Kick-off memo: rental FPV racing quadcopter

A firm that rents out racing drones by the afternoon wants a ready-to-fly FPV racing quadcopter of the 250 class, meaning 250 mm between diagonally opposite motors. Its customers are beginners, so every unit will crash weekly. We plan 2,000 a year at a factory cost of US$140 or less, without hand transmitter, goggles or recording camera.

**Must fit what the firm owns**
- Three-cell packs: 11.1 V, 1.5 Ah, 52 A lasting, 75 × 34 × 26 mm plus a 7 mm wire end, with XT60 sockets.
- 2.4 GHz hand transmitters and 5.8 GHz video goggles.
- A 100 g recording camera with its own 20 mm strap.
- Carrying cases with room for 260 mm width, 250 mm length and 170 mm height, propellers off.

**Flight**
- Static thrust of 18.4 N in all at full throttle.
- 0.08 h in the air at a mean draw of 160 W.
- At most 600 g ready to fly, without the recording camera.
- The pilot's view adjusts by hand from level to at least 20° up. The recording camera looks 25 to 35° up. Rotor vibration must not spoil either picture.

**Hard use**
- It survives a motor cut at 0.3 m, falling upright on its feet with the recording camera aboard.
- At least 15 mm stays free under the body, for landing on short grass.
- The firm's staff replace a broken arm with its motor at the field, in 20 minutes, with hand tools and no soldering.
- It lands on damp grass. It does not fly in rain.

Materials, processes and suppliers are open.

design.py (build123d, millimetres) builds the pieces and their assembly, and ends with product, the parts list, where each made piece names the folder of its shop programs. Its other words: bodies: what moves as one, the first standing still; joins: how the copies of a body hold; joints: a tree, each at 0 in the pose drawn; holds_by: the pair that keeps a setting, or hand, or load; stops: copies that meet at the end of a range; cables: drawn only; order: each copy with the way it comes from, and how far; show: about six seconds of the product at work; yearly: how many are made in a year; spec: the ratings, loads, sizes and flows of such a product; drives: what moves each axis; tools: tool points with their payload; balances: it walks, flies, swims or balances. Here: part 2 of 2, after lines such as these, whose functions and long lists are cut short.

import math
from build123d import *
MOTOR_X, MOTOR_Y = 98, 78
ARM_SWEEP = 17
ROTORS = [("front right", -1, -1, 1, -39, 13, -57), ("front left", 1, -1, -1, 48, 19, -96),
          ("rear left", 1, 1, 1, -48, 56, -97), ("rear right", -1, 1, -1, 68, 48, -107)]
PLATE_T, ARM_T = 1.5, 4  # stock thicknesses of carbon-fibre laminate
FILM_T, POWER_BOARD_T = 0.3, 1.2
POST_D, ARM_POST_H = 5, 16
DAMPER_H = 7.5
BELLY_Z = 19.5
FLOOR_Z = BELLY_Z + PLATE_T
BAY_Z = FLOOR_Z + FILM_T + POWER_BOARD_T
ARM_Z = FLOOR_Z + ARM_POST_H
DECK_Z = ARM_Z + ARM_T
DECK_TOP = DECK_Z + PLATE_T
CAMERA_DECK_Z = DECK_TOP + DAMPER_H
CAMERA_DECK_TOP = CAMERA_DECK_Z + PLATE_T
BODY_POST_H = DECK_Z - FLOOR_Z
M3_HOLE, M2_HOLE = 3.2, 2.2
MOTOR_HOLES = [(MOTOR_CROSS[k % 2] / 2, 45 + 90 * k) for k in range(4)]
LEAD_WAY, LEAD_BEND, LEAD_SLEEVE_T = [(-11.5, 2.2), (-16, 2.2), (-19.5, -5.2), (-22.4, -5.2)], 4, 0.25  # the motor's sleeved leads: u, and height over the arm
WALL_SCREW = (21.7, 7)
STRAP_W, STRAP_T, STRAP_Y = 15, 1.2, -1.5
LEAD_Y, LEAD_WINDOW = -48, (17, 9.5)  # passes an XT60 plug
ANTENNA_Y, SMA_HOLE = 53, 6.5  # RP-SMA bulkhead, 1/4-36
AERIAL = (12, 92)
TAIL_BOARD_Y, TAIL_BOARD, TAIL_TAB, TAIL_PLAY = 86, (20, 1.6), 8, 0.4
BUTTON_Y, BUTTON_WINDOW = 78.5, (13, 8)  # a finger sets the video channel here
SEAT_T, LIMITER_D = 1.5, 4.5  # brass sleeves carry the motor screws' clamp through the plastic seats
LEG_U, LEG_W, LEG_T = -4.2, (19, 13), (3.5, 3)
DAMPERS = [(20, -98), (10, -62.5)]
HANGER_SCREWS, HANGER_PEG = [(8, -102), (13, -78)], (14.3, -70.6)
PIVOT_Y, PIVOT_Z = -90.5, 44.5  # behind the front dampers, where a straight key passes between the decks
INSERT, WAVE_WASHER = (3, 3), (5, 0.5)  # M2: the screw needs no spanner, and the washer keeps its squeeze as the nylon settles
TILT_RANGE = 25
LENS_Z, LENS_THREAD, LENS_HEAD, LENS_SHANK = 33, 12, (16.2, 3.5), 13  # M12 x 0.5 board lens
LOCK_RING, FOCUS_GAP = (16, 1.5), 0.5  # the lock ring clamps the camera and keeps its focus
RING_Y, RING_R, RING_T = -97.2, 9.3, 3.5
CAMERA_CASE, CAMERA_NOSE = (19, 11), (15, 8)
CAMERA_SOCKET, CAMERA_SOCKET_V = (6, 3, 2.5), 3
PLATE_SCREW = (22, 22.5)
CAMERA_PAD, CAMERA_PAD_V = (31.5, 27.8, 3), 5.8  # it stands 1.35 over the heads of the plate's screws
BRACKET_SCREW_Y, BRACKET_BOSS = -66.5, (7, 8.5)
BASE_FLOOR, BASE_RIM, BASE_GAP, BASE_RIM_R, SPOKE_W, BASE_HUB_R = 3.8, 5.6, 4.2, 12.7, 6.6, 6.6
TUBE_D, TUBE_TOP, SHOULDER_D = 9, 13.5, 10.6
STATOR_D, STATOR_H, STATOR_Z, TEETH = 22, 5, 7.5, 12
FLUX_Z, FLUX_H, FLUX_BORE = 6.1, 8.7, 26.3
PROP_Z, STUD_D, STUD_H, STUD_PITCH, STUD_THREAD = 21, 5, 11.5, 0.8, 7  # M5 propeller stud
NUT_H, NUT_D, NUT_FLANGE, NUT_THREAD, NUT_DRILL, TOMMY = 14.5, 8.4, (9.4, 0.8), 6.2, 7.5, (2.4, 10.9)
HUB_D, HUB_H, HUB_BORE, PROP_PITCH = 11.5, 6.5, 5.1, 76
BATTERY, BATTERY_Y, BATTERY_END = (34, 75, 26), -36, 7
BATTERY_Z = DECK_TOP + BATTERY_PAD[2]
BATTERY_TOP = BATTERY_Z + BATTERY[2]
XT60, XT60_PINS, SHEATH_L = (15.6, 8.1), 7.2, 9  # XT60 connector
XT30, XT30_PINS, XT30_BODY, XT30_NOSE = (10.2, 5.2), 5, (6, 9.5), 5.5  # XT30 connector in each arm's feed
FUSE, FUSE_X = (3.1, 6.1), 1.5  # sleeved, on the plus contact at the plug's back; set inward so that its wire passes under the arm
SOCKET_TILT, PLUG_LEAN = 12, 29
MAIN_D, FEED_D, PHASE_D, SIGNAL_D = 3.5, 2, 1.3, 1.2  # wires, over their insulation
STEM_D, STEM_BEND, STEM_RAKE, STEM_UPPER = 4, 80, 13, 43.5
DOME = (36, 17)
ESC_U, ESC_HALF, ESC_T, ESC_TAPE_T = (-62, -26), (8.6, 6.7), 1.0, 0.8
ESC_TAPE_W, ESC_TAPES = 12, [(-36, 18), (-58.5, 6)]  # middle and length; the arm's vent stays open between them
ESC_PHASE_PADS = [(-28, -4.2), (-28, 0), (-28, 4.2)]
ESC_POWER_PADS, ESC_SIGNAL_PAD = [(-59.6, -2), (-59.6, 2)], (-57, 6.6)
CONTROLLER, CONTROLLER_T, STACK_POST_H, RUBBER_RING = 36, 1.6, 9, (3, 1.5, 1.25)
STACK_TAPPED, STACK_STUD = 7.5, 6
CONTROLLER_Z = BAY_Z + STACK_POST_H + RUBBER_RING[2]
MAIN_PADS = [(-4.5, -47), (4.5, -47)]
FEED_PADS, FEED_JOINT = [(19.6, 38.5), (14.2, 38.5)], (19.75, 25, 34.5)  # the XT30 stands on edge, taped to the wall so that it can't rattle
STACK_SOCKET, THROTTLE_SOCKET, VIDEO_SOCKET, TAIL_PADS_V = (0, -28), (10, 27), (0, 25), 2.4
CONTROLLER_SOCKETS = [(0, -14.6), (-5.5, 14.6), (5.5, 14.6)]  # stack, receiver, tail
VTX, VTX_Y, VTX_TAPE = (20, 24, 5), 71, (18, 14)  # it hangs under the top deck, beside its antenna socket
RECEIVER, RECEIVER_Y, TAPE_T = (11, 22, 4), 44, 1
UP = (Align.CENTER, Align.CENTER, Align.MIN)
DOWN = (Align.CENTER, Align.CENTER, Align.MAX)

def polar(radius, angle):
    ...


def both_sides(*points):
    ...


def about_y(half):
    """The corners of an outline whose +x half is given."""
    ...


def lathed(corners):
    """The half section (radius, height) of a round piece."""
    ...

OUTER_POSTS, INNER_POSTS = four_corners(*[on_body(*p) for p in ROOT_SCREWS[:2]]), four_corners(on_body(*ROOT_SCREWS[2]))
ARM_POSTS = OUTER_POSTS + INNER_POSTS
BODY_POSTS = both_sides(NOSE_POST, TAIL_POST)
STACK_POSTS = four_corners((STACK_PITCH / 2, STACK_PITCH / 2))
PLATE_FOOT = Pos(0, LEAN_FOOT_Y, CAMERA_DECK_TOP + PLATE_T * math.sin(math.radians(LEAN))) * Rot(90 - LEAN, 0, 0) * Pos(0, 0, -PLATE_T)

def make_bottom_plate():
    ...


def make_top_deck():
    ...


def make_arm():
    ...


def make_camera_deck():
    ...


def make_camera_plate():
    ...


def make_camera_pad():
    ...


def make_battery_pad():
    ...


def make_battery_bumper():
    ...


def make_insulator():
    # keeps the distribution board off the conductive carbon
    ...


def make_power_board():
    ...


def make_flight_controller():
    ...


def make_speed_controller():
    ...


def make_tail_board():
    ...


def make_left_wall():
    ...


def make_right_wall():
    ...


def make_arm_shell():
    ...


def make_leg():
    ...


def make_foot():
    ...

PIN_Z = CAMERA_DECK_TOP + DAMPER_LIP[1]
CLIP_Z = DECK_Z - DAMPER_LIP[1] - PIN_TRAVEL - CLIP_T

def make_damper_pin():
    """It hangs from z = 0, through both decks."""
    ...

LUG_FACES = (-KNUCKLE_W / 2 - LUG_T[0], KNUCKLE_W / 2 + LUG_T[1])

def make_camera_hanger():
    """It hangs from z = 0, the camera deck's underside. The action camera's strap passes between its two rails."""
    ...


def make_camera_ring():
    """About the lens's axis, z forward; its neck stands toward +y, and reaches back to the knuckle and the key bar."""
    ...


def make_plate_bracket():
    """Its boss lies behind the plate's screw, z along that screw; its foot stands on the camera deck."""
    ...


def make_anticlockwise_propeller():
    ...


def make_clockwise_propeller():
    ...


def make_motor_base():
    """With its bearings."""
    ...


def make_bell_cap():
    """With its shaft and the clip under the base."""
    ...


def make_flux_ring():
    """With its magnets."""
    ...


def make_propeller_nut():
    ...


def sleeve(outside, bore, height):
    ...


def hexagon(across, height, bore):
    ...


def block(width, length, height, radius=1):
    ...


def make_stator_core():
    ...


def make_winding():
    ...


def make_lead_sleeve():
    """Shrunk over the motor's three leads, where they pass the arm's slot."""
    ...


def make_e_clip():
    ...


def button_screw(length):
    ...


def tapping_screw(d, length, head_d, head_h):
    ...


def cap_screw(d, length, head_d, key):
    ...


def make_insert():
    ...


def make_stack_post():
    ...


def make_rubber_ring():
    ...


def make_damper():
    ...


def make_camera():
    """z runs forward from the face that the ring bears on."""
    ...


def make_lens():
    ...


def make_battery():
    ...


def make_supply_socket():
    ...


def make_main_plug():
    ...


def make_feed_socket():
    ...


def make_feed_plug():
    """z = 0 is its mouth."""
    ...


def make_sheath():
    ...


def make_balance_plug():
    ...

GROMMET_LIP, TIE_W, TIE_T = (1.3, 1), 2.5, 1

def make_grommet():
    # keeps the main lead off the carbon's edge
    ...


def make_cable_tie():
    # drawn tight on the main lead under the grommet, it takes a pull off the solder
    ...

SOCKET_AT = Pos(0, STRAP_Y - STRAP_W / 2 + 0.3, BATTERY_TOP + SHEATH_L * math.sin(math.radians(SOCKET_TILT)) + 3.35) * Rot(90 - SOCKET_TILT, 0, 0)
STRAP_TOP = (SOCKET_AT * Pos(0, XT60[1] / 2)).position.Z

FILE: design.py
def make_strap():
    def loop(out):
        half = BATTERY[0] / 2 + out
        return lathed(about_y([(half, DECK_Z - out, 0.3 + out), (half, BATTERY_TOP + 1 + out / 2, 4 + out), (XT60[0] / 2 + 1 + out / 2, STRAP_TOP + out, 4 + out)]))

    with BuildPart() as strap:
        extrude(loop(STRAP_T), STRAP_W / 2, both=True)
        extrude(loop(0), STRAP_W / 2, both=True, mode=Mode.SUBTRACT)
    return strap.part


SMA_D, SMA_AF, SMA_NUT_H, SMA_LENGTH, SMA_WASHER_T = 6.35, 8, 1.8, 9, 0.5


def make_antenna_socket():
    with BuildPart() as socket:
        Cylinder(SMA_D / 2, SMA_LENGTH, align=UP)
        Cylinder(2, 7, align=DOWN)
        with Locations((0, 0, -2)):
            add(hexagon(SMA_AF, 2, 0))
    return socket.part


def make_antenna():
    """From its coupling nut: the stem, raked back, and the dome over its lobes."""
    bend = STEM_BEND - DECK_Z - SMA_LENGTH + 4
    top = Pos(0, 0, bend) * Rot(-STEM_RAKE, 0, 0) * Pos(0, 0, STEM_UPPER)
    r, h = DOME[0] / 2, DOME[1]
    with BuildPart() as antenna:
        add(hexagon(SMA_AF, 8, 0))
        Cylinder(3, 16, align=UP)
        Cylinder(SMA_D / 2, 4, align=UP, mode=Mode.SUBTRACT)
        with BuildLine():
            FilletPolyline((0, 0, 15), (0, 0, bend), top.position, radius=100)
        with BuildSketch(Plane.XY.offset(15)):
            Circle(STEM_D / 2)
        sweep()
        head = [(0, -0.5), (2.8, -0.5), (3.9, 9), (r, 9.5, 2.5), (r - 1, 9 + h, 11), (0, 9 + h)]
        with Locations(top * Rot(STEM_RAKE / 2, 0, 0)):
            add(revolve(lathed(head), Axis.Z, mode=Mode.PRIVATE))
    return antenna.part


def make_video_transmitter():
    """It hangs from its back, z = 0."""
    width, length, height = VTX
    with BuildPart() as module:
        with Locations((0, 0, -1.2)):
            add(block(width, length, 1.2))
        with Locations((0, 0, 1 - height)):  # shield can
            add(block(width - 3, length - 9, height - 1))
        with Locations((0, 2 - length / 2, 0)):  # sockets for supply and camera
            Box(12, 4, height - 0.8, align=DOWN)
        with Locations((0, length / 2 - 1.8, 0)):  # coaxial socket
            Cylinder(1.2, 3, align=DOWN)
        with Locations((0, BUTTON_Y - VTX_Y, 0)):  # channel button
            Box(4.5, 4.5, 1.2, align=UP)
            Cylinder(1.3, 2.2, align=UP)
    return module.part


def make_receiver():
    width, length, height = RECEIVER
    with BuildPart() as module:
        add(block(width, length, 1.2))
        add(block(width - 3, 12, height - 1))
        with Locations((0, 2 - length / 2, 0)):  # socket for supply and signal
            Box(6, 4, height, align=UP)
    return module.part


# ================================================================ places
ARMS = [Pos(side * MOTOR_X, end * MOTOR_Y) * Rot(Z=math.degrees(math.atan2(end * math.sin(math.radians(ARM_SWEEP)), side * math.cos(math.radians(ARM_SWEEP))))) for _, side, end, *_ in ROTORS]
UNDER_ARMS = [arm * Pos(Z=ARM_Z) for arm in ARMS]
MOTORS = [arm * Pos(Z=DECK_Z) for arm in ARMS]
AXES = [Pos(side * MOTOR_X, end * MOTOR_Y, DECK_Z) for _, side, end, *_ in ROTORS]
BELLS = [axis * Rot(Z=rotor[5]) for axis, rotor in zip(AXES, ROTORS)]
PROPS = [axis * Pos(Z=PROP_Z) * Rot(Z=rotor[4]) for axis, rotor in zip(AXES, ROTORS)]
NUTS = [axis * Pos(Z=PROP_Z + HUB_H) * Rot(Z=rotor[6]) for axis, rotor in zip(AXES, ROTORS)]
FLIP = Rot(180, 0, 0)
ESCS = [arm * Pos(Z=-ESC_TAPE_T) * FLIP for arm in UNDER_ARMS]
RING_AT = Pos(0, RING_Y, LENS_Z) * Rot(90, 0, 0)
PLUG_AT = Pos(-8.3, LEAD_Y - 2, 105) * Rot(0, -PLUG_LEAN, 0) * Rot(Z=-12)
BALANCE_AT = Pos(-6, 74, 60) * Rot(Z=30) * Rot(-90, 0, 90)
FEEDS = [Pos(side * FEED_JOINT[0], end * FEED_JOINT[1], FEED_JOINT[2]) * Rot(0, -90 * side, 0) * Rot(Z=90 - 90 * end) * Rot(-90, 0, 0) for _, side, end, *_ in ROTORS]
FEED_TAPES = [Pos(side * (FEED_JOINT[0] + XT30[1] / 2), end * (FEED_JOINT[1] + XT30_BODY[0] / 2), FEED_JOINT[2]) * Rot(0, 90 * side, 0) for _, side, end, *_ in ROTORS]
CLIPS = [Pos(x, y, CLIP_Z) * Rot(Z=180 * (x > 0)) for x, y in both_sides(*DAMPERS)]
PIVOT_HEAD = Pos(LUG_FACES[0], PIVOT_Y, PIVOT_Z) * Rot(0, -90, 0)

if __name__ == "__main__":
    arm, shell, leg, foot, esc = make_arm(), make_arm_shell(), make_leg(), make_foot(), make_speed_controller()
    base, cap, flux_ring, nut = make_motor_base(), make_bell_cap(), make_flux_ring(), make_propeller_nut()
    anticlockwise, clockwise = make_anticlockwise_propeller(), make_clockwise_propeller()
    core, winding, lead_sleeve, limiter = make_stator_core(), make_winding(), make_lead_sleeve(), sleeve(LIMITER_D, M3_HOLE, SEAT_T)
    feed_socket, feed_plug, feed_tape, clip = make_feed_socket(), make_feed_plug(), block(8, XT30_BODY[0], TAPE_T), make_e_clip()
    feed_fuse = block(FUSE[0], FUSE[0], FUSE[1], 0.5)
    arm_post, body_post, stack_post = sleeve(POST_D, 3, ARM_POST_H), sleeve(POST_D, 3, BODY_POST_H), make_stack_post()
    rubber_ring, stack_nut, damper, pin, bracket = make_rubber_ring(), hexagon(5.5, 2.4, 3), make_damper(), make_damper_pin(), make_plate_bracket()
    m3x8, m3x10, arm_screw, small_screw = button_screw(8), button_screw(10), cap_screw(3, 10, 5.5, 2.5), tapping_screw(2.2, 6.5, 4.2, 1.8)
    wall_screw, sheath = tapping_screw(2.2, 9.5, 4.2, 1.8), make_sheath()
    esc_tape, root_tape = (block(length, ESC_TAPE_W, ESC_TAPE_T) for _, length in ESC_TAPES)

    assembly = Compound(children=[
        Pos(Z=BELLY_Z) * make_bottom_plate(),  # Bottom plate-1
        Pos(Z=FLOOR_Z) * make_insulator(),  # Insulator-1
        Pos(Z=FLOOR_Z + FILM_T) * make_power_board(),  # Power board-1
        Pos(Z=DECK_Z) * make_top_deck(),  # Top deck-1
        Pos(Z=BAY_Z) * make_left_wall(),  # Left wall-1
        Pos(Z=BAY_Z) * make_right_wall(),  # Right wall-1
        *[Pos(*p, FLOOR_Z) * arm_post for p in ARM_POSTS],  # Arm post
        *[Pos(*p, FLOOR_Z) * body_post for p in BODY_POSTS],  # Body post
        *[Pos(*p, BAY_Z) * stack_post for p in STACK_POSTS],  # Stack post
        *[Pos(*p, BELLY_Z) * FLIP * m3x8 for p in ARM_POSTS + BODY_POSTS],  # Belly screw
        *[Pos(*p, BELLY_Z) * FLIP * m3x10 for p in STACK_POSTS],  # Stack screw
        *[Pos(*p, DECK_Z) * arm_screw for p in INNER_POSTS],  # Arm screw
        *[Pos(*p, DECK_TOP) * m3x10 for p in OUTER_POSTS + BODY_POSTS],  # Deck screw
        *[Pos(*p, z) * turn * wall_screw for z, turn in ((BELLY_Z, FLIP), (DECK_TOP, Rot())) for p in both_sides(WALL_SCREW)],  # Wall screw
        *[Pos(*p, CONTROLLER_Z - RUBBER_RING[2] / 2) * rubber_ring for p in STACK_POSTS],  # Rubber ring
        Pos(Z=CONTROLLER_Z) * make_flight_controller(),  # Flight controller-1
        *[Pos(*p, CONTROLLER_Z + CONTROLLER_T) * stack_nut for p in STACK_POSTS],  # Stack nut
        Pos(0, VTX_Y - (VTX[1] - VTX_TAPE[1]) / 2 + 1, DECK_Z - TAPE_T) * block(*VTX_TAPE, TAPE_T),  # Transmitter tape-1
        Pos(0, VTX_Y, DECK_Z - TAPE_T) * make_video_transmitter(),  # Video transmitter-1
        Pos(0, RECEIVER_Y, BAY_Z) * block(RECEIVER[0] - 2, RECEIVER[1] - 2, TAPE_T),  # Receiver tape-1
        Pos(0, RECEIVER_Y, BAY_Z + TAPE_T) * make_receiver(),  # Receiver-1
        Pos(0, TAIL_BOARD_Y - TAIL_BOARD[1] / 2, FLOOR_Z) * Rot(90, 180, 0) * make_tail_board(),  # Tail board-1
        *[at * arm for at in UNDER_ARMS],  # Arm
        *[at * shell for at in UNDER_ARMS],  # Arm shell
        *[at * leg for at in UNDER_ARMS],  # Leg
        *[at * Pos(LEG_U, 0) * foot for at in ARMS],  # Foot
        *[at * Pos(ESC_TAPES[0][0], 0, -ESC_TAPE_T) * esc_tape for at in UNDER_ARMS],  # Speed controller tape
        *[at * Pos(ESC_TAPES[1][0], 0, -ESC_TAPE_T) * root_tape for at in UNDER_ARMS],  # Root tape
        *[at * esc for at in ESCS],  # Speed controller
        *[at * feed_tape for at in FEED_TAPES],  # Feed tape
        *[at * feed_socket for at in FEEDS],  # Feed socket
        *[at * Pos(Z=XT30_BODY[0]) * feed_plug for at in FEEDS],  # Feed plug
        *[at * Pos(FUSE_X, 0, sum(XT30_BODY)) * feed_fuse for at in FEEDS],  # Feed fuse
        *[at * Pos(*polar(*hole), -SEAT_T) * limiter for at in UNDER_ARMS for hole in MOTOR_HOLES],  # Compression limiter
        *[at * Pos(*polar(*hole), -SEAT_T) * FLIP * m3x10 for at in UNDER_ARMS for hole in MOTOR_HOLES],  # Motor screw
        *[at * base for at in MOTORS],  # Motor base
        *[at * Pos(Z=STATOR_Z) * core for at in MOTORS],  # Stator
        *[at * Pos(Z=STATOR_Z) * winding for at in MOTORS],  # Winding
        *[at * lead_sleeve for at in MOTORS],  # Lead sleeve
        *[at * cap for at in BELLS[0::2]],  # Right-hand bell cap
        *[at * cap for at in BELLS[1::2]],  # Left-hand bell cap
        *[at * Pos(Z=FLUX_Z) * flux_ring for at in BELLS],  # Flux ring
        *[at * anticlockwise for at in PROPS[0::2]],  # Anticlockwise propeller
        *[at * clockwise for at in PROPS[1::2]],  # Clockwise propeller
        *[at * nut for at in NUTS[0::2]],  # Right-hand propeller nut
        *[at * nut for at in NUTS[1::2]],  # Left-hand propeller nut
        *[Pos(*p, DECK_TOP + DAMPER_H / 2) * damper for p in both_sides(*DAMPERS)],  # Damper
        *[Pos(*p, PIN_Z) * pin for p in both_sides(*DAMPERS)],  # Damper pin
        *[at * clip for at in CLIPS],  # E-clip
        Pos(Z=CAMERA_DECK_Z) * make_camera_deck(),  # Camera deck-1
        Pos(Z=CAMERA_DECK_Z) * make_camera_hanger(),  # Camera hanger-1
        *[Pos(*p, CAMERA_DECK_TOP) * small_screw for p in both_sides(*HANGER_SCREWS)],  # Hanger screw
        RING_AT * make_camera_ring(),  # Camera ring-1
        RING_AT * Pos(Z=-RING_T / 2) * make_camera(),  # Camera-1
        RING_AT * Pos(Z=RING_T / 2) * sleeve(LOCK_RING[0], LENS_THREAD, LOCK_RING[1]),  # Lens lock ring-1
        RING_AT * Pos(Z=RING_T / 2 + LOCK_RING[1] + FOCUS_GAP) * make_lens(),  # Lens-1
        PIVOT_HEAD * sleeve(WAVE_WASHER[0], M2_HOLE, WAVE_WASHER[1]),  # Wave washer-1
        PIVOT_HEAD * Pos(Z=WAVE_WASHER[1]) * cap_screw(2, 12, 3.8, 1.5),  # Pivot screw-1
        Pos(LUG_FACES[1], PIVOT_Y, PIVOT_Z) * Rot(0, 90, 0) * make_insert(),  # Pivot insert-1
        *[PLATE_FOOT * Pos(*p) * bracket for p in both_sides(PLATE_SCREW)],  # Plate bracket
        *[Pos(*p, CAMERA_DECK_Z) * FLIP * small_screw for p in both_sides((PLATE_SCREW[0], BRACKET_SCREW_Y))],  # Bracket screw
        PLATE_FOOT * make_camera_plate(),  # Camera plate-1
        PLATE_FOOT * Pos(Z=PLATE_T) * make_camera_pad(),  # Camera pad-1
        *[PLATE_FOOT * Pos(*p, PLATE_T) * m3x8 for p in both_sides(PLATE_SCREW)],  # Plate screw
        Pos(0, ANTENNA_Y, DECK_Z) * make_antenna_socket(),  # Antenna socket-1
        Pos(0, ANTENNA_Y, DECK_TOP) * sleeve(10, SMA_HOLE, SMA_WASHER_T),  # Antenna socket washer-1
        Pos(0, ANTENNA_Y, DECK_TOP + SMA_WASHER_T) * hexagon(SMA_AF, SMA_NUT_H, SMA_D),  # Antenna socket nut-1
        Pos(0, ANTENNA_Y, DECK_Z + SMA_LENGTH - 4) * make_antenna(),  # Antenna-1
        Pos(0, BATTERY_Y + BATTERY[1] / 2, DECK_TOP) * make_battery_pad(),  # Battery pad-1
        Pos(0, BATTERY_Y, BATTERY_Z) * make_battery(),  # Battery-1
        Pos(0, BATTERY_Y, BATTERY_Z + BATTERY[2] / 2) * Rot(90, 0, 0) * make_battery_bumper(),  # Battery bumper-1
        SOCKET_AT * make_supply_socket(),  # Supply socket-1
        SOCKET_AT * sheath,  # Socket sheath-1
        BALANCE_AT * make_balance_plug(),  # Balance plug-1
        Pos(0, STRAP_Y) * make_strap(),  # Strap-1
        Pos(0, LEAD_Y, DECK_Z) * make_grommet(),  # Grommet-1
        Pos(0, LEAD_Y, DECK_Z - GROMMET_LIP[1]) * make_cable_tie(),  # Cable tie-1
        PLUG_AT * make_main_plug(),  # Main plug-1
        PLUG_AT * sheath,  # Plug sheath-1
    ])

# ================================================================ product
# The plates and arms are sized for, ordered in and routed from this stock (50 GPa, 600 MPa), and from no weaker one.
CARBON_STOCK = "carbon-fibre epoxy laminate, 3K twill"
CARBON = {"material": "phenolic laminate", "finish": "#232326 plastic"}
BLUE = {"material": "PA6-GF30", "finish": "#1670d2 plastic"}
BOARD = {"material": "FR4", "finish": "black plastic"}
FOAM = {"material": "foam", "finish": "#1c1c1e rubber"}


def made(looks, *names):
    return {name: {"folder": name.lower().replace(" ", "_").replace("-", "_"), **looks} for name in names}


def bought(name, material, finish, grams, **more):
    return {"bought": name, "material": material, "finish": finish, "grams": grams, **more}


def thread(male, d, pitch, start, end):
    return {"male": male, "d": d, "pitch": pitch, "from": start, "to": end}


def upright(male, d, pitch, z0, z1):
    return [thread(male, d, pitch, [0, 0, z0], [0, 0, z1])]


def black(name):
    return {"bought": name, "finish": "blackened steel"}


MOTOR = "sensorless brushless outrunner motor 2205, 2300 rpm/V, 11.1 V 16 A, balanced"
PACK = "LiPo battery pack 3S 11.1 V 1.5 Ah 35C, in shrink wrap"
SOCKET = "XT60 socket 60 A with sheath"
LEAD = "XT60 plug 60 A with sheath"
HANDS = ("Right", "Left")
TAPE, THERMAL_TAPE = "double-sided foam tape", "double-sided thermally conductive tape, insulating,"

PIECES = {
    **made(CARBON, "Bottom plate", "Top deck", "Arm", "Camera deck", "Camera plate"),
    **made(BLUE, "Left wall", "Right wall", "Arm shell", "Leg", "Camera hanger", "Camera ring"),
    **made({**BLUE, "threads": upright(False, 3, 0.5, -BRACKET_BOSS[1], 0)}, "Plate bracket"),
    **made({**BLUE, "finish": "#3c96f5 plastic"}, "Damper pin"),
    **made({"material": "TPE", "finish": "#262422 rubber"}, "Foot"),
    **made(FOAM, "Camera pad", "Battery pad", "Battery bumper"),
    **made({"material": "PET", "finish": "black plastic"}, "Insulator"),
    **made(BOARD, "Power board", "Speed controller", "Tail board"),
    **made({**BOARD, "finish": "blue plastic"}, "Flight controller"),
    "Motor base": bought(MOTOR, "aluminium 6061-T6", "aluminium", 5, threads=[thread(False, 3, 0.5, [*polar(*h), 0], [*polar(*h), BASE_FLOOR]) for h in MOTOR_HOLES]),
    "Stator": bought(MOTOR, "electrical steel M270-35A", "steel", 6),
    "Winding": bought(MOTOR, "copper", "copper", 3.8),
    "Flux ring": bought(MOTOR, "mild steel S235", "#35339a paint", 8.8),
    # the motors are sold in both hands, with their nuts; the list of threads has no hand
    **{f"{hand}-hand bell cap": bought(MOTOR, "aluminium 7075-T6", "aluminium", 5, threads=upright(True, STUD_D, STUD_PITCH, PROP_Z + STUD_H - STUD_THREAD, PROP_Z + STUD_H)) for hand in HANDS},
    **{f"{hand}-hand propeller nut": bought(f"bullet propeller nut M5, {hand.lower()} hand, anodised", "aluminium 6061-T6", "aluminium", 1.3,
                                            threads=upright(False, STUD_D, STUD_PITCH, 0, NUT_THREAD)) for hand in HANDS},
    **{f"{way} propeller": bought(f"propeller 5 x 3, two blades, {way.lower()}, 5 mm bore, balanced", "PA6-GF30", "#3c96f5 plastic", 2.4) for way in ("Anticlockwise", "Clockwise")},
    "Lead sleeve": bought("heat-shrink sleeve 4.8, 16 long", "PVC", "black rubber", 0.06, flexible=True),
    "Compression limiter": bought("knurled compression limiter 3.2 x 4.5 x 1.5", "brass C360", "brass", 0.1),
    "E-clip": {"bought": "DIN6799 3.2"},
    # screws in metal are set with thread lock, and the nylon nuts with lacquer
    "Arm screw": black("ISO4762 M3x10"),
    "Belly screw": black("ISO7380 M3x8"),
    "Stack screw": black("ISO7380 M3x10"),
    "Motor screw": black("ISO7380 M3x10"),
    "Deck screw": black("ISO7380 M3x10"),
    "Wall screw": black("TAPPING 2.2x9.5"),
    "Hanger screw": black("TAPPING 2.2x6.5"),
    "Bracket screw": black("TAPPING 2.2x6.5"),
    "Plate screw": black("ISO7380 M3x8"),
    "Pivot screw": black("ISO4762 M2x12"),
    "Wave washer": {"bought": "DIN137 M2"},
    "Pivot insert": {"bought": "INSERT M2x3"},
    "Arm post": bought("round standoff M3 x 16, anodised", "aluminium 6061-T6", "black paint", 0.6, threads=upright(False, 3, 0.5, 0, ARM_POST_H)),
    "Body post": bought("round standoff M3 x 20, anodised", "aluminium 6061-T6", "black paint", 0.75, threads=upright(False, 3, 0.5, 0, BODY_POST_H)),
    "Stack post": bought("nylon standoff M3 x 9, male and female", "PA6", "black plastic", 0.27,
                         threads=upright(False, 3, 0.5, 0, STACK_TAPPED) + upright(True, 3, 0.5, STACK_POST_H, STACK_POST_H + STACK_STUD)),
    "Stack nut": bought("nylon nut M3", "PA6", "black plastic", 0.06, threads=upright(False, 3, 0.5, 0, 2.4)),
    "Rubber ring": {"bought": "ORING 3x1.5", "finish": "red rubber"},
    "Damper": bought("silicone damping ball for a 6.5 mm hole", "silicone", "#6b6864 rubber", 0.8),
    "Camera": bought("FPV camera 19 x 19, 5 V 70 mA, with a three-pin socket", "ABS", "black plastic", 5, threads=upright(False, LENS_THREAD, 0.5, -CAMERA_NOSE[1], 0)),
    "Lens": bought("board lens 2.8 mm, M12 x 0.5", "ABS", "#1b1b22 plastic", 3.5, threads=upright(True, LENS_THREAD, 0.5, -LENS_SHANK, 0)),
    "Lens lock ring": bought("lock ring M12 x 0.5 for a board lens", "aluminium 6061-T6", "#1b1b22 paint", 0.35, threads=upright(False, LENS_THREAD, 0.5, 0, LOCK_RING[1])),
    "Video transmitter": bought("video transmitter 5.8 GHz 200 mW, 7 to 20 V 2.4 W, with 5 V camera output and channel button", "FR4", "nickel", 6),
    "Receiver": bought("radio receiver 2.4 GHz 5 V 60 mA, with two external aerials", "FR4", "green plastic", 2),
    "Transmitter tape": bought(THERMAL_TAPE + " 18 x 14 x 1", "silicone", "grey rubber", 0.4),
    "Receiver tape": bought(TAPE + " 20 x 9 x 1", "foam", "grey rubber", 0.05),
    "Feed tape": bought(TAPE + " 8 x 6 x 1", "foam", "grey rubber", 0.02),
    "Speed controller tape": bought(THERMAL_TAPE + " 18 x 12 x 0.8", "silicone", "#1c1c1e rubber", 0.27),
    "Root tape": bought(THERMAL_TAPE + " 6 x 12 x 0.8", "silicone", "#1c1c1e rubber", 0.09),
    "Antenna socket": bought("RP-SMA bulkhead socket with 50 mm pigtail", "brass C360", "brass", 3, threads=upright(True, SMA_D, 0.706, 0, SMA_LENGTH)),
    "Antenna socket washer": bought("toothed lock washer 1/4 for RP-SMA", "phosphor bronze", "brass", 0.2),
    "Antenna socket nut": bought("nut 1/4-36 for RP-SMA", "brass C360", "brass", 0.4, threads=upright(False, SMA_D, 0.706, 0, SMA_NUT_H)),
    "Antenna": bought("mushroom antenna 5.8 GHz, RP-SMA", "ABS", "#2a2a2d plastic", 12, threads=upright(False, SMA_D, 0.706, 0, 4)),
    "Battery": bought(PACK, "PET", "#cfcfd6 plastic", 116),
    "Supply socket": bought(SOCKET, "PA6", "#f5b02a plastic", 3.5),
    "Socket sheath": bought(SOCKET, "PA6", "#4a4a4e plastic", 0.7),
    "Balance plug": bought("JST XH plug, four pins", "PA6", "white plastic", 0.5),
    "Main plug": bought(LEAD, "PA6", "#f5b02a plastic", 3.5),
    "Plug sheath": bought(LEAD, "PA6", "#4a4a4e plastic", 0.7),
    "Feed socket": bought("XT30 socket, 15 A lasting, 30 A peak", "PA6", "#f5b02a plastic", 0.9),
    "Feed plug": bought("XT30 plug, 15 A lasting, 30 A peak", "PA6", "#f5b02a plastic", 0.9),
    "Feed fuse": bought("fuse 15 A 32 V, 6.1 x 2.7 x 2.7, in heat-shrink sleeve", "FR4", "black rubber", 0.15),
    "Grommet": bought("split oblong grommet for a 17 x 9.5 hole in 1.5 sheet", "rubber", "black rubber", 0.7),
    "Cable tie": bought("cable tie 2.5 x 100, trimmed", "PA6", "black plastic", 0.12),
    "Strap": bought("hook-and-loop battery strap 15 x 200", "fabric", "#4c4c50 fabric", 3),
}


def copies(piece, first, last=None):
    return [f"{piece}-{n}" for n in range(first, (last or first) + 1)]


def share(piece, k, count=1):
    """The copies that belong to arm k, when each arm has count of them."""
    return copies(piece, k * count + 1, (k + 1) * count)


def propeller_of(k):
    return f"{'Anticlockwise' if ROTORS[k][3] > 0 else 'Clockwise'} propeller-{k // 2 + 1}"


def handed(piece, k):
    """Clockwise rotors have left-hand threads, so that running tightens their nuts."""
    return f"{'Right' if ROTORS[k][3] > 0 else 'Left'}-hand {piece}-{k // 2 + 1}"


def rotor_copies(k):
    return [handed("bell cap", k), f"Flux ring-{k + 1}", handed("propeller nut", k), propeller_of(k)]


def arm_joins(k):
    n = k + 1
    return [*([limiter, f"{seat}-{n}", "press"] for limiter, seat in zip(share("Compression limiter", k, 4), ("Leg", "Arm shell", "Arm shell", "Leg"))),
            [f"Foot-{n}", f"Leg-{n}", "snap"], [f"Feed plug-{n}", f"Feed socket-{n}", "press"], [f"Feed fuse-{n}", f"Feed plug-{n}", "glue"],
            *([f"Feed tape-{n}", piece, "glue"] for piece in (f"Feed socket-{n}", f"{'Left' if ROTORS[k][1] > 0 else 'Right'} wall-1")),
            *([f"{tape}-{n}", f"{piece}-{n}", "glue"] for tape in ("Speed controller tape", "Root tape") for piece in ("Arm", "Speed controller")),
            [f"Damper-{n}", "Top deck-1", "snap"], [f"Damper-{n}", "Camera deck-1", "snap"], [f"Damper pin-{n}", f"Damper-{n}", "snap"], [f"E-clip-{n}", f"Damper pin-{n}", "snap"]]


# ---------------------------------------------------------------- order of assembly
ABOVE, BELOW = [0, 0, 1], [0, 0, -1]


def put(what, way=None, travel=30):
    step = {"put": [what] if isinstance(what, str) else what}
    return {**step, "from": list(way), "travel": travel} if way else step


def along(place, way):
    return tuple(round(v, 5) for v in (place * Pos(*way)).position - place.position)


def arm_steps(k):
    """An arm is wired on the bench, screwed to its inner post, and plugged in."""
    n, side, screws, limiters = k + 1, ROTORS[k][1], share("Motor screw", k, 4), share("Compression limiter", k, 4)
    motor = [f"Motor base-{n}", f"Stator-{n}", f"Winding-{n}", f"Flux ring-{n}", handed("bell cap", k)]
    return [
        {"group": f"shell {n}", "steps": [put(f"Arm shell-{n}"), put(limiters[1:3], ABOVE)]},
        {"group": f"leg {n}", "steps": [put(f"Leg-{n}"), put(limiters[::3], ABOVE), put(f"Foot-{n}", BELOW)]},
        {"group": f"arm {n}", "steps": [put(f"Arm-{n}"), put([f"Speed controller tape-{n}", f"Root tape-{n}"], BELOW), put(f"Speed controller-{n}", BELOW), put(motor, ABOVE),
                                        {"put": [f"Lead sleeve-{n}"], "in_place": "threaded"},
                                        put(f"@shell {n}", BELOW), put(screws[1:3], BELOW), put(f"@leg {n}", BELOW), put(screws[::3], BELOW, 45)]},
        put(f"@arm {n}", ABOVE, 50), put(f"Arm screw-{n}", ABOVE),
        {"group": f"plug {n}", "steps": [put(f"Feed plug-{n}"), put(f"Feed fuse-{n}", along(FEEDS[k], (0, 0, 1)), 10)]},
        {"group": f"feed {n}", "steps": [put(f"Feed socket-{n}"), put(f"@plug {n}", along(FEEDS[k], (0, 0, 1)), 10), put(f"Feed tape-{n}", (side, 0, 0), 10)]},
        {"put": [f"@feed {n}"], "path": [[-3 * side, 0, 0], [0, 0, 30]]},
    ]


PLATE_OUT = along(PLATE_FOOT, (0, 0, 1))
ORDER = [
    # the power board comes with its main lead and its four feed pigtails soldered on: nothing is soldered inside the frame
    put("Bottom plate-1"), put("Insulator-1", ABOVE), put("Power board-1", ABOVE),
    put([*copies("Arm post", 1, 12), *copies("Body post", 3, 4), *copies("Stack post", 1, 4)], ABOVE),
    put([*copies("Belly screw", 1, 12), *copies("Belly screw", 15, 16), *copies("Stack screw", 1, 4)], BELOW, 15),
    put(copies("Rubber ring", 1, 4), ABOVE), put("Flight controller-1", ABOVE), put(copies("Stack nut", 1, 4), ABOVE),
    put("Receiver tape-1", ABOVE), put("Receiver-1", ABOVE), put("Tail board-1", ABOVE),
    put(["Left wall-1", "Right wall-1"], ABOVE), put(copies("Wall screw", 1, 2), BELOW, 15),
    *(step for k in range(4) for step in arm_steps(k)),
    {"group": "lens", "steps": [put("Lens-1"), put("Lens lock ring-1", (0, 1, 0))]},
    {"group": "hanger", "steps": [put("Camera hanger-1"), put("Pivot insert-1", (1, 0, 0))]},
    {"group": "camera", "steps": [put("Camera ring-1"), put("Camera-1", (0, 1, 0)), put("@lens", (0, -1, 0)), put("@hanger", ABOVE),
                                  put("Wave washer-1", (-1, 0, 0)), put("Pivot screw-1", (-1, 0, 0))]},
    {"group": "camera deck", "steps": [put("Camera deck-1"), put("@camera", BELOW), put(copies("Hanger screw", 1, 4), ABOVE), put(copies("Plate bracket", 1, 2), ABOVE),
                                       put(copies("Bracket screw", 1, 2), BELOW)]},
    # the deck carries all of the video link, whose pigtail and camera lead are plugged on the bench; it comes off as one, with the nose posts
    {"group": "deck", "steps": [put("Top deck-1"), put("Antenna socket-1", BELOW), put("Antenna socket washer-1", ABOVE), put("Antenna socket nut-1", ABOVE),
                                put("Transmitter tape-1", BELOW), put("Video transmitter-1", BELOW), put(copies("Body post", 1, 2), BELOW), put(copies("Deck screw", 9, 10), ABOVE),
                                put(copies("Damper", 1, 4), ABOVE), put("@camera deck", ABOVE, 50), put(copies("Damper pin", 1, 4), ABOVE),
                                *(put(f"E-clip-{k + 1}", along(at, (-1, 0, 0)), 8) for k, at in enumerate(CLIPS)), put("Battery pad-1", ABOVE)]},
    {"put": ["Cable tie-1"], "in_place": "tied"},
    # the video supply lead is long enough to be plugged with the deck 60 mm up
    put("@deck", ABOVE, 60), put([*copies("Deck screw", 1, 8), *copies("Deck screw", 11, 12), *copies("Wall screw", 3, 4)], ABOVE), put(copies("Belly screw", 13, 14), BELOW, 15),
    put("Grommet-1", ABOVE), put("Camera plate-1", ABOVE, 40), put(copies("Plate screw", 1, 2), PLATE_OUT), put("Camera pad-1", PLATE_OUT),
    # the main lead is soldered on at the start, and its plug passed up through the deck's window ahead of the grommet
    put(["Main plug-1", "Plug sheath-1"], ABOVE), put("Antenna-1", ABOVE),
    # socket and balance plug come on the pack's own leads, and are only laid in place here
    {"group": "pack", "steps": [put("Battery-1"), put("Battery bumper-1", (0, -1, 0))]},
    put("@pack", ABOVE, 45), put(["Supply socket-1", "Socket sheath-1"], ABOVE), put("Balance plug-1", (-1, 0, 0)),
    {"put": ["Strap-1"], "in_place": "wound"},  # it is threaded through the deck before that is fitted, and only closed here
    put([propeller_of(k) for k in range(4)], ABOVE), put([handed("propeller nut", k) for k in range(4)], ABOVE),
]

# ---------------------------------------------------------------- cables
# Battery rail: 11.1 V from the 3S pack (1.5 Ah, 52 A lasting), by the XT60 (60 A) and the 14 AWG main lead to the power board; 44 A at full throttle.
#   Each motor: its own lacquered speed controller in the arm (12 A lasting, 16 A in bursts), fed by a 20 AWG pair with an XT30; three sleeved 22 AWG phase wires;
#   throttle by the signal pair, with a JST SH plug on the power board. Position comes from back EMF.
#   Video transmitter: 11.1 V 0.25 A through the power board's 0.5 A fuse and filter, by the video supply lead; it gives the camera 5 V 70 mA by the camera lead.
#   Both have JST SH plugs, but the supply lead has a JST GH at the power board, so that it can't change places with a throttle lead.
# 5 V rail: 0.5 A of the 2 A that the power board's converter gives behind its 1.1 A fuse, by the stack lead to the flight controller, which passes it on to the receiver and the tail board.
# 3.3 V rail: 0.25 A from the flight controller's regulator, for processor, inertial sensor, barometer and log memory.
# Stop: the XT60 is the only disconnect, and each arm has a 15 A fuse at its XT30 plug; the flight controller stops the motors on disarming or loss of signal. No brakes, encoders or fans.
RED, BLACK, WHITE = "#d8262a rubber", "black rubber", "white rubber"


def cable(d, finish, points, first_body="frame"):
    points = [Vector(p) for p in points]
    ways = [(points[min(k + 1, len(points) - 1)] - points[max(k - 1, 0)]).normalized() for k in range(len(points))]
    return {"d": d, "finish": finish, "through": [["frame" if k else first_body, [round(v, 2) for v in p], [round(v, 3) for v in way]] for k, (p, way) in enumerate(zip(points, ways))]}


def placed(place, *points):
    return [(place * Pos(*p)).position for p in points]


def feed_pads(side, end):
    """Where an arm's plus and minus wires land on the power board."""
    return [(side * x, end * y) for x, y in FEED_PADS[::side * end]]


def bend(centre, radius, *angles):
    return [(centre[0] + a, centre[1] + b) for a, b in (polar(radius, angle) for angle in angles)]


def lead_way():
    """Points (u, z) from the winding to the end of the sleeve on a motor's leads."""
    way, (u, z) = FilletPolyline(*LEAD_WAY, radius=LEAD_BEND), LEAD_WAY[0]
    return [*bend((u, z + LEAD_BEND), LEAD_BEND, -10, -35, -62), *(((way @ (k / 9)).X, (way @ (k / 9)).Y) for k in range(10))]


def arm_cables(k):
    side, end = ROTORS[k][1:3]
    under, (joint_x, joint_y, joint_z) = ARM_Z - ESC_TAPE_T - ESC_T, FEED_JOINT
    corner = lambda points: [(side * x, end * y, z) for x, y, z in points]
    runs = []
    for u, w in ESC_PHASE_PADS:
        n = w / ESC_PHASE_PADS[-1][1]
        way = [*((out, PHASE_D * n, z) for out, z in lead_way()), (-25.4, 2.6 * n, -6.4), (u - 0.5, w, under - DECK_Z - 0.7)]
        runs.append(cable(PHASE_D, BLACK, placed(MOTORS[k], *way)))
    upper, lower, lying = joint_z + XT30_PINS / 2, joint_z - XT30_PINS / 2, BAY_Z + FEED_D / 2
    inside = [(upper, [(26.2, 53.8, 34), (21.9, 48.4, 35.4)]), (lower, [(24.4, 56.4, 33.2), (20.8, 50.6, 32.4)])][::side * end]
    for (u, w), colour, (high, bay), pad in zip(ESC_POWER_PADS, (RED, BLACK), inside, feed_pads(side, end)):
        arm_part = placed(ARMS[k], (u, w, under - 1), (-65, 0.75 * w, under - 1.1), (-70, 0.7 * w, under - 1.3))
        plug_y = joint_y + sum(XT30_BODY)
        last = [(joint_x, plug_y + FUSE[1], joint_z + side * end * FUSE_X)] if colour == RED else [(joint_x, plug_y + y, high) for y in (3, 0)]  # plus ends at the fuse
        runs.append(cable(FEED_D, colour, [*arm_part, *corner([*bay, *last])]))
        top, foot = Vector(joint_x, joint_y, high), Vector(abs(pad[0]), joint_y, lying)
        loop = [(top + foot) / 2 + (top - foot) / 2 * up + Vector(0, (top - foot).length / 2 * out) for out, up in bend((0, 0), 1, *range(90, 271, 20))]
        runs.append(cable(FEED_D, colour, [*corner([*loop, foot + Vector(0, 2)]), (*pad, lying)]))
    u, w = ESC_SIGNAL_PAD
    bay = [(26.5, 55, 30.5), (22, 49, 28.5), (17, 41, 28), (13, 35.5, 30), (10.9, 31.3, 30.8), (10.1, 28.2, 29.6), (*THROTTLE_SOCKET, 26.5), (*THROTTLE_SOCKET, BAY_Z + 0.5)]
    runs.append(cable(SIGNAL_D, WHITE, [*placed(ARMS[k], (u, -w, under - 0.6), (-60, -4.8, 33.2), (-64, -1.5, 32.1), (-69, 0, 31.9)), *corner(bay)]))
    return runs


def service_loop(x, y, radius, z0, z1):
    """Just over one turn of spare lead, from near its front to its +x side."""
    return [(x + radius * math.sin(math.pi * step / 4), y - radius * math.cos(math.pi * step / 4), z0 + (z1 - z0) * step / 12) for step in range(1, 11)]


def into_transmitter(x, radius=6):
    """A lead's last bend, up into its socket."""
    return [(x, y, z) for y, z in bend((VTX_Y - VTX[1] / 2 + 2 - radius, DECK_Z - TAPE_T - VTX[2] + 0.8), radius, -88, -58, -29, 0)]


CAMERA_BACK = RING_Y + RING_T / 2 + CAMERA_NOSE[1] + CAMERA_CASE[1] + CAMERA_SOCKET[2]
TOP = CONTROLLER_Z + CONTROLLER_T + 1
CABLES = [
    *(run for k in range(4) for run in arm_cables(k)),

    # main lead
    *(cable(MAIN_D, colour, [*placed(PLUG_AT, (s * XT60_PINS / 2, 0, -SHEATH_L), (s * 2.6, 0, -SHEATH_L - 6)), (2.5 + 2 * s, LEAD_Y - 1.5, 80), (1 + 2 * s, LEAD_Y - 0.5, 58),
                             *((s * MAIN_D / 2, LEAD_Y, z) for z in (DECK_TOP + 2, DECK_Z - 0.5, DECK_Z - 4)), (*pad, BAY_Z)])
      for s, colour, pad in zip((-1, 1), (BLACK, RED), MAIN_PADS)),
    # the pack's leads, folded forward under the strap, and its balance lead
    cable(MAIN_D, BLACK, [*placed(SOCKET_AT, (-XT60_PINS / 2, 0, -SHEATH_L)), (-6, 14, 75.6), (-10, 32, 75.6), (-11, 50, 74.5), (-12, 64, 71), (-16.5, 74, 63), (-21, 66, 56), (-17, 55, 60), (-12, 46, 63)]),
    cable(MAIN_D, RED, [*placed(SOCKET_AT, (XT60_PINS / 2, 0, -SHEATH_L)), (3, 15, 76), (0, 30, 77), (-5, 44, 77.3), (-6.8, 57, 71), (-8.5, 63, 61), (-12.5, 56, 52.5), (-14, 45, 53)]),
    *(cable(1.2, colour, [Vector(p) + Vector(0, 0, z) for p in ((8, 46, 60), (8, 55, 60), (3, 63, 60), *placed(BALANCE_AT, (0, 0, -5), (0, 0, 0)))])
      for z, colour in zip((-3.75, -1.25, 1.25, 3.75), (BLACK, BLACK, BLACK, RED))),
    # stack lead (flat, eight cores, pin 1 at -x in both sockets), receiver lead, tail lead
    cable(1, WHITE, [(*CONTROLLER_SOCKETS[0], TOP), (0, -20, TOP), (0, -24.5, TOP + 1.4), *((0, y, z) for y, z in bend((-29, 34), 4, 85, 130, 175, 220)), (0, -29.2, 29),
                     (*STACK_SOCKET, 26), (*STACK_SOCKET, BAY_Z + 0.5)]),
    cable(1.6, WHITE, [(*CONTROLLER_SOCKETS[1], TOP), (-5.5, 22, TOP), (-5.2, 28.5, 35), (-3.4, 33.2, 32), (-1, RECEIVER_Y - RECEIVER[1] / 2 + 2, BAY_Z + TAPE_T + RECEIVER[2])]),
    cable(1.8, WHITE, [(*CONTROLLER_SOCKETS[2], TOP), (6, 23, TOP), (8, 33, 31.5), (9, 44, 27.5), (8.5, 58, 26), (4, 70, 26.5), (0, 79, 24.2), (0, TAIL_BOARD_Y - TAIL_BOARD[1] / 2, FLOOR_Z + TAIL_PADS_V)]),
    # video supply lead, with its service loop
    cable(1.4, RED, [(*VIDEO_SOCKET, BAY_Z + 0.5), (*VIDEO_SOCKET, 28), (0.6, 27.5, 33.5), (1.5, 31.5, 37.5), *service_loop(0, 41, 6, 39.6, 30.6), (5.6, 46.5, 30.4), (4.4, 51.5, 30), *into_transmitter(3)]),
    # camera lead, under the top deck; its dip at the nose is the slack for the tilt
    cable(1.8, "yellow rubber", [(0, CAMERA_BACK, LENS_Z + CAMERA_SOCKET_V), (-0.8, -70.5, 35), (-3.6, -66.5, 31.5), (-6.4, -60.5, 29.8), (-8.6, -53.5, 32.5), (-9.4, -44, 36.8), (-9.8, -30, 38.4), (-9.8, 0, 38.4),
                                 (-9.8, 28, 38.4), (-9.4, 39, 36), (-7.4, 47, 31.6), (-5, 51.5, 30.1), *into_transmitter(-3)], "camera"),
    # antenna pigtail and receiver aerials
    cable(1.1, BLACK, [(0, VTX_Y + VTX[1] / 2 - 1.8, DECK_Z - TAPE_T - 3), (-0.5, 80.6, 33), (-2.2, 76.5, 30), (-3.4, 69, 28.2), (-2, 61, 27.6), (-0.4, 55.4, 28.2), (0, 53.2, 31), (0, ANTENNA_Y, DECK_Z - 7)]),
    *(cable(1.3, BLACK, [(s * 3, RECEIVER_Y + RECEIVER[1] / 2 - 1, 25.3), (s * 4.5, 62, 24), (s * 7.5, 72, 25), (s * 9.6, 80, 29.5), (s * 11.3, 86, 34.5), (s * AERIAL[0], 90.8, 39.5),
                         (s * AERIAL[0], AERIAL[1], 45), (s * AERIAL[0], AERIAL[1], 58)]) for s in (-1, 1)),
    *(cable(0.5, "grey rubber", [(s * AERIAL[0], y, z) for y, z in ((AERIAL[1], 56), (AERIAL[1] + 1.5, 58.8), (AERIAL[1] + 5, 59.8), (AERIAL[1] + 18, 60))]) for s in (-1, 1)),
]

RPM, THRUST = 20500, 4.6
KV, IDLE_AMPS, LASTING_AMPS, BURST_AMPS = 2300, 0.6, 12, 16
RATED, PEAK = (round(30 / math.pi / KV * (amps - IDLE_AMPS), 3) for amps in (LASTING_AMPS, BURST_AMPS))
product = {
    "name": "FPV racing quadcopter",
    "yearly": 2000,
    "pieces": PIECES,
    "bodies": {"frame": ["Bottom plate-1"], **{f"{rotor[0]} rotor": rotor_copies(k) for k, rotor in enumerate(ROTORS)}, "camera": ["Camera ring-1", "Camera-1", "Lens-1", "Lens lock ring-1"]},
    "joins": [
        *(join for k in range(4) for join in arm_joins(k)),
        ["Transmitter tape-1", "Top deck-1", "glue"], ["Transmitter tape-1", "Video transmitter-1", "glue"],
        ["Receiver tape-1", "Power board-1", "glue"], ["Receiver tape-1", "Receiver-1", "glue"],
        ["Camera pad-1", "Camera plate-1", "glue"], ["Battery pad-1", "Top deck-1", "glue"], ["Battery bumper-1", "Battery-1", "glue"],
        ["Grommet-1", "Top deck-1", "snap"], ["Pivot insert-1", "Camera hanger-1", "press"],
        ["Strap-1", "Top deck-1", "tie"], ["Strap-1", "Battery-1", "tie"], ["Strap-1", "Socket sheath-1", "tie"],  # closed by hook and loop
    ],
    "joints": [
        *({"name": f"{name} rotor", "type": "hinge", "on": "frame", "moves": f"{name} rotor", "at": [side * MOTOR_X, end * MOTOR_Y, DECK_Z + TUBE_TOP / 2], "axis": [0, 0, turning]}
          for name, side, end, turning, *_ in ROTORS),
        {"name": "camera tilt", "type": "hinge", "on": "frame", "moves": "camera", "at": [0, PIVOT_Y, PIVOT_Z], "axis": [-1, 0, 0], "range": [0, TILT_RANGE],
         "holds_by": ["Camera ring-1", "Camera hanger-1"]},
    ],
    "stops": [{"joint": "camera tilt", "at": at, "between": ["Camera ring-1", "Camera hanger-1"]} for at in (0, TILT_RANGE)],
    "drives": [{"joint": f"{rotor[0]} rotor", "by": [f"Stator-{k + 1}", f"Flux ring-{k + 1}"], "rated": RATED, "peak": PEAK, "speed": RPM * 6, "brake": False} for k, rotor in enumerate(ROTORS)],
    "tools": [{"on": "Camera pad-1", "at": list((PLATE_FOOT * Pos(0, 16, PLATE_T + CAMERA_PAD[2])).position), "payload_kg": 0.1}],
    "balances": True,
    "cables": CABLES,
    "order": ORDER,
    "show": [
        {"move": {"camera tilt": TILT_RANGE}, "seconds": 1},
        {"move": {f"{rotor[0]} rotor": 360 for rotor in ROTORS}, "seconds": 1.5, "steady": True},
        {"move": {f"{rotor[0]} rotor": 2880 for rotor in ROTORS}, "seconds": 3, "steady": True},
        {"move": {"camera tilt": 0}, "seconds": 1},
    ],
    "spec": {"grams": 510, "volts": 11.1, "watts": 160, "run_hours": 0.08, "rpm": RPM,
             "loads": [{"on": propeller_of(k), "newtons": THRUST, "way": ABOVE, "at": [side * MOTOR_X, end * MOTOR_Y, DECK_Z + PROP_Z + HUB_H / 2]} for k, (_, side, end, *_) in enumerate(ROTORS)]},
}
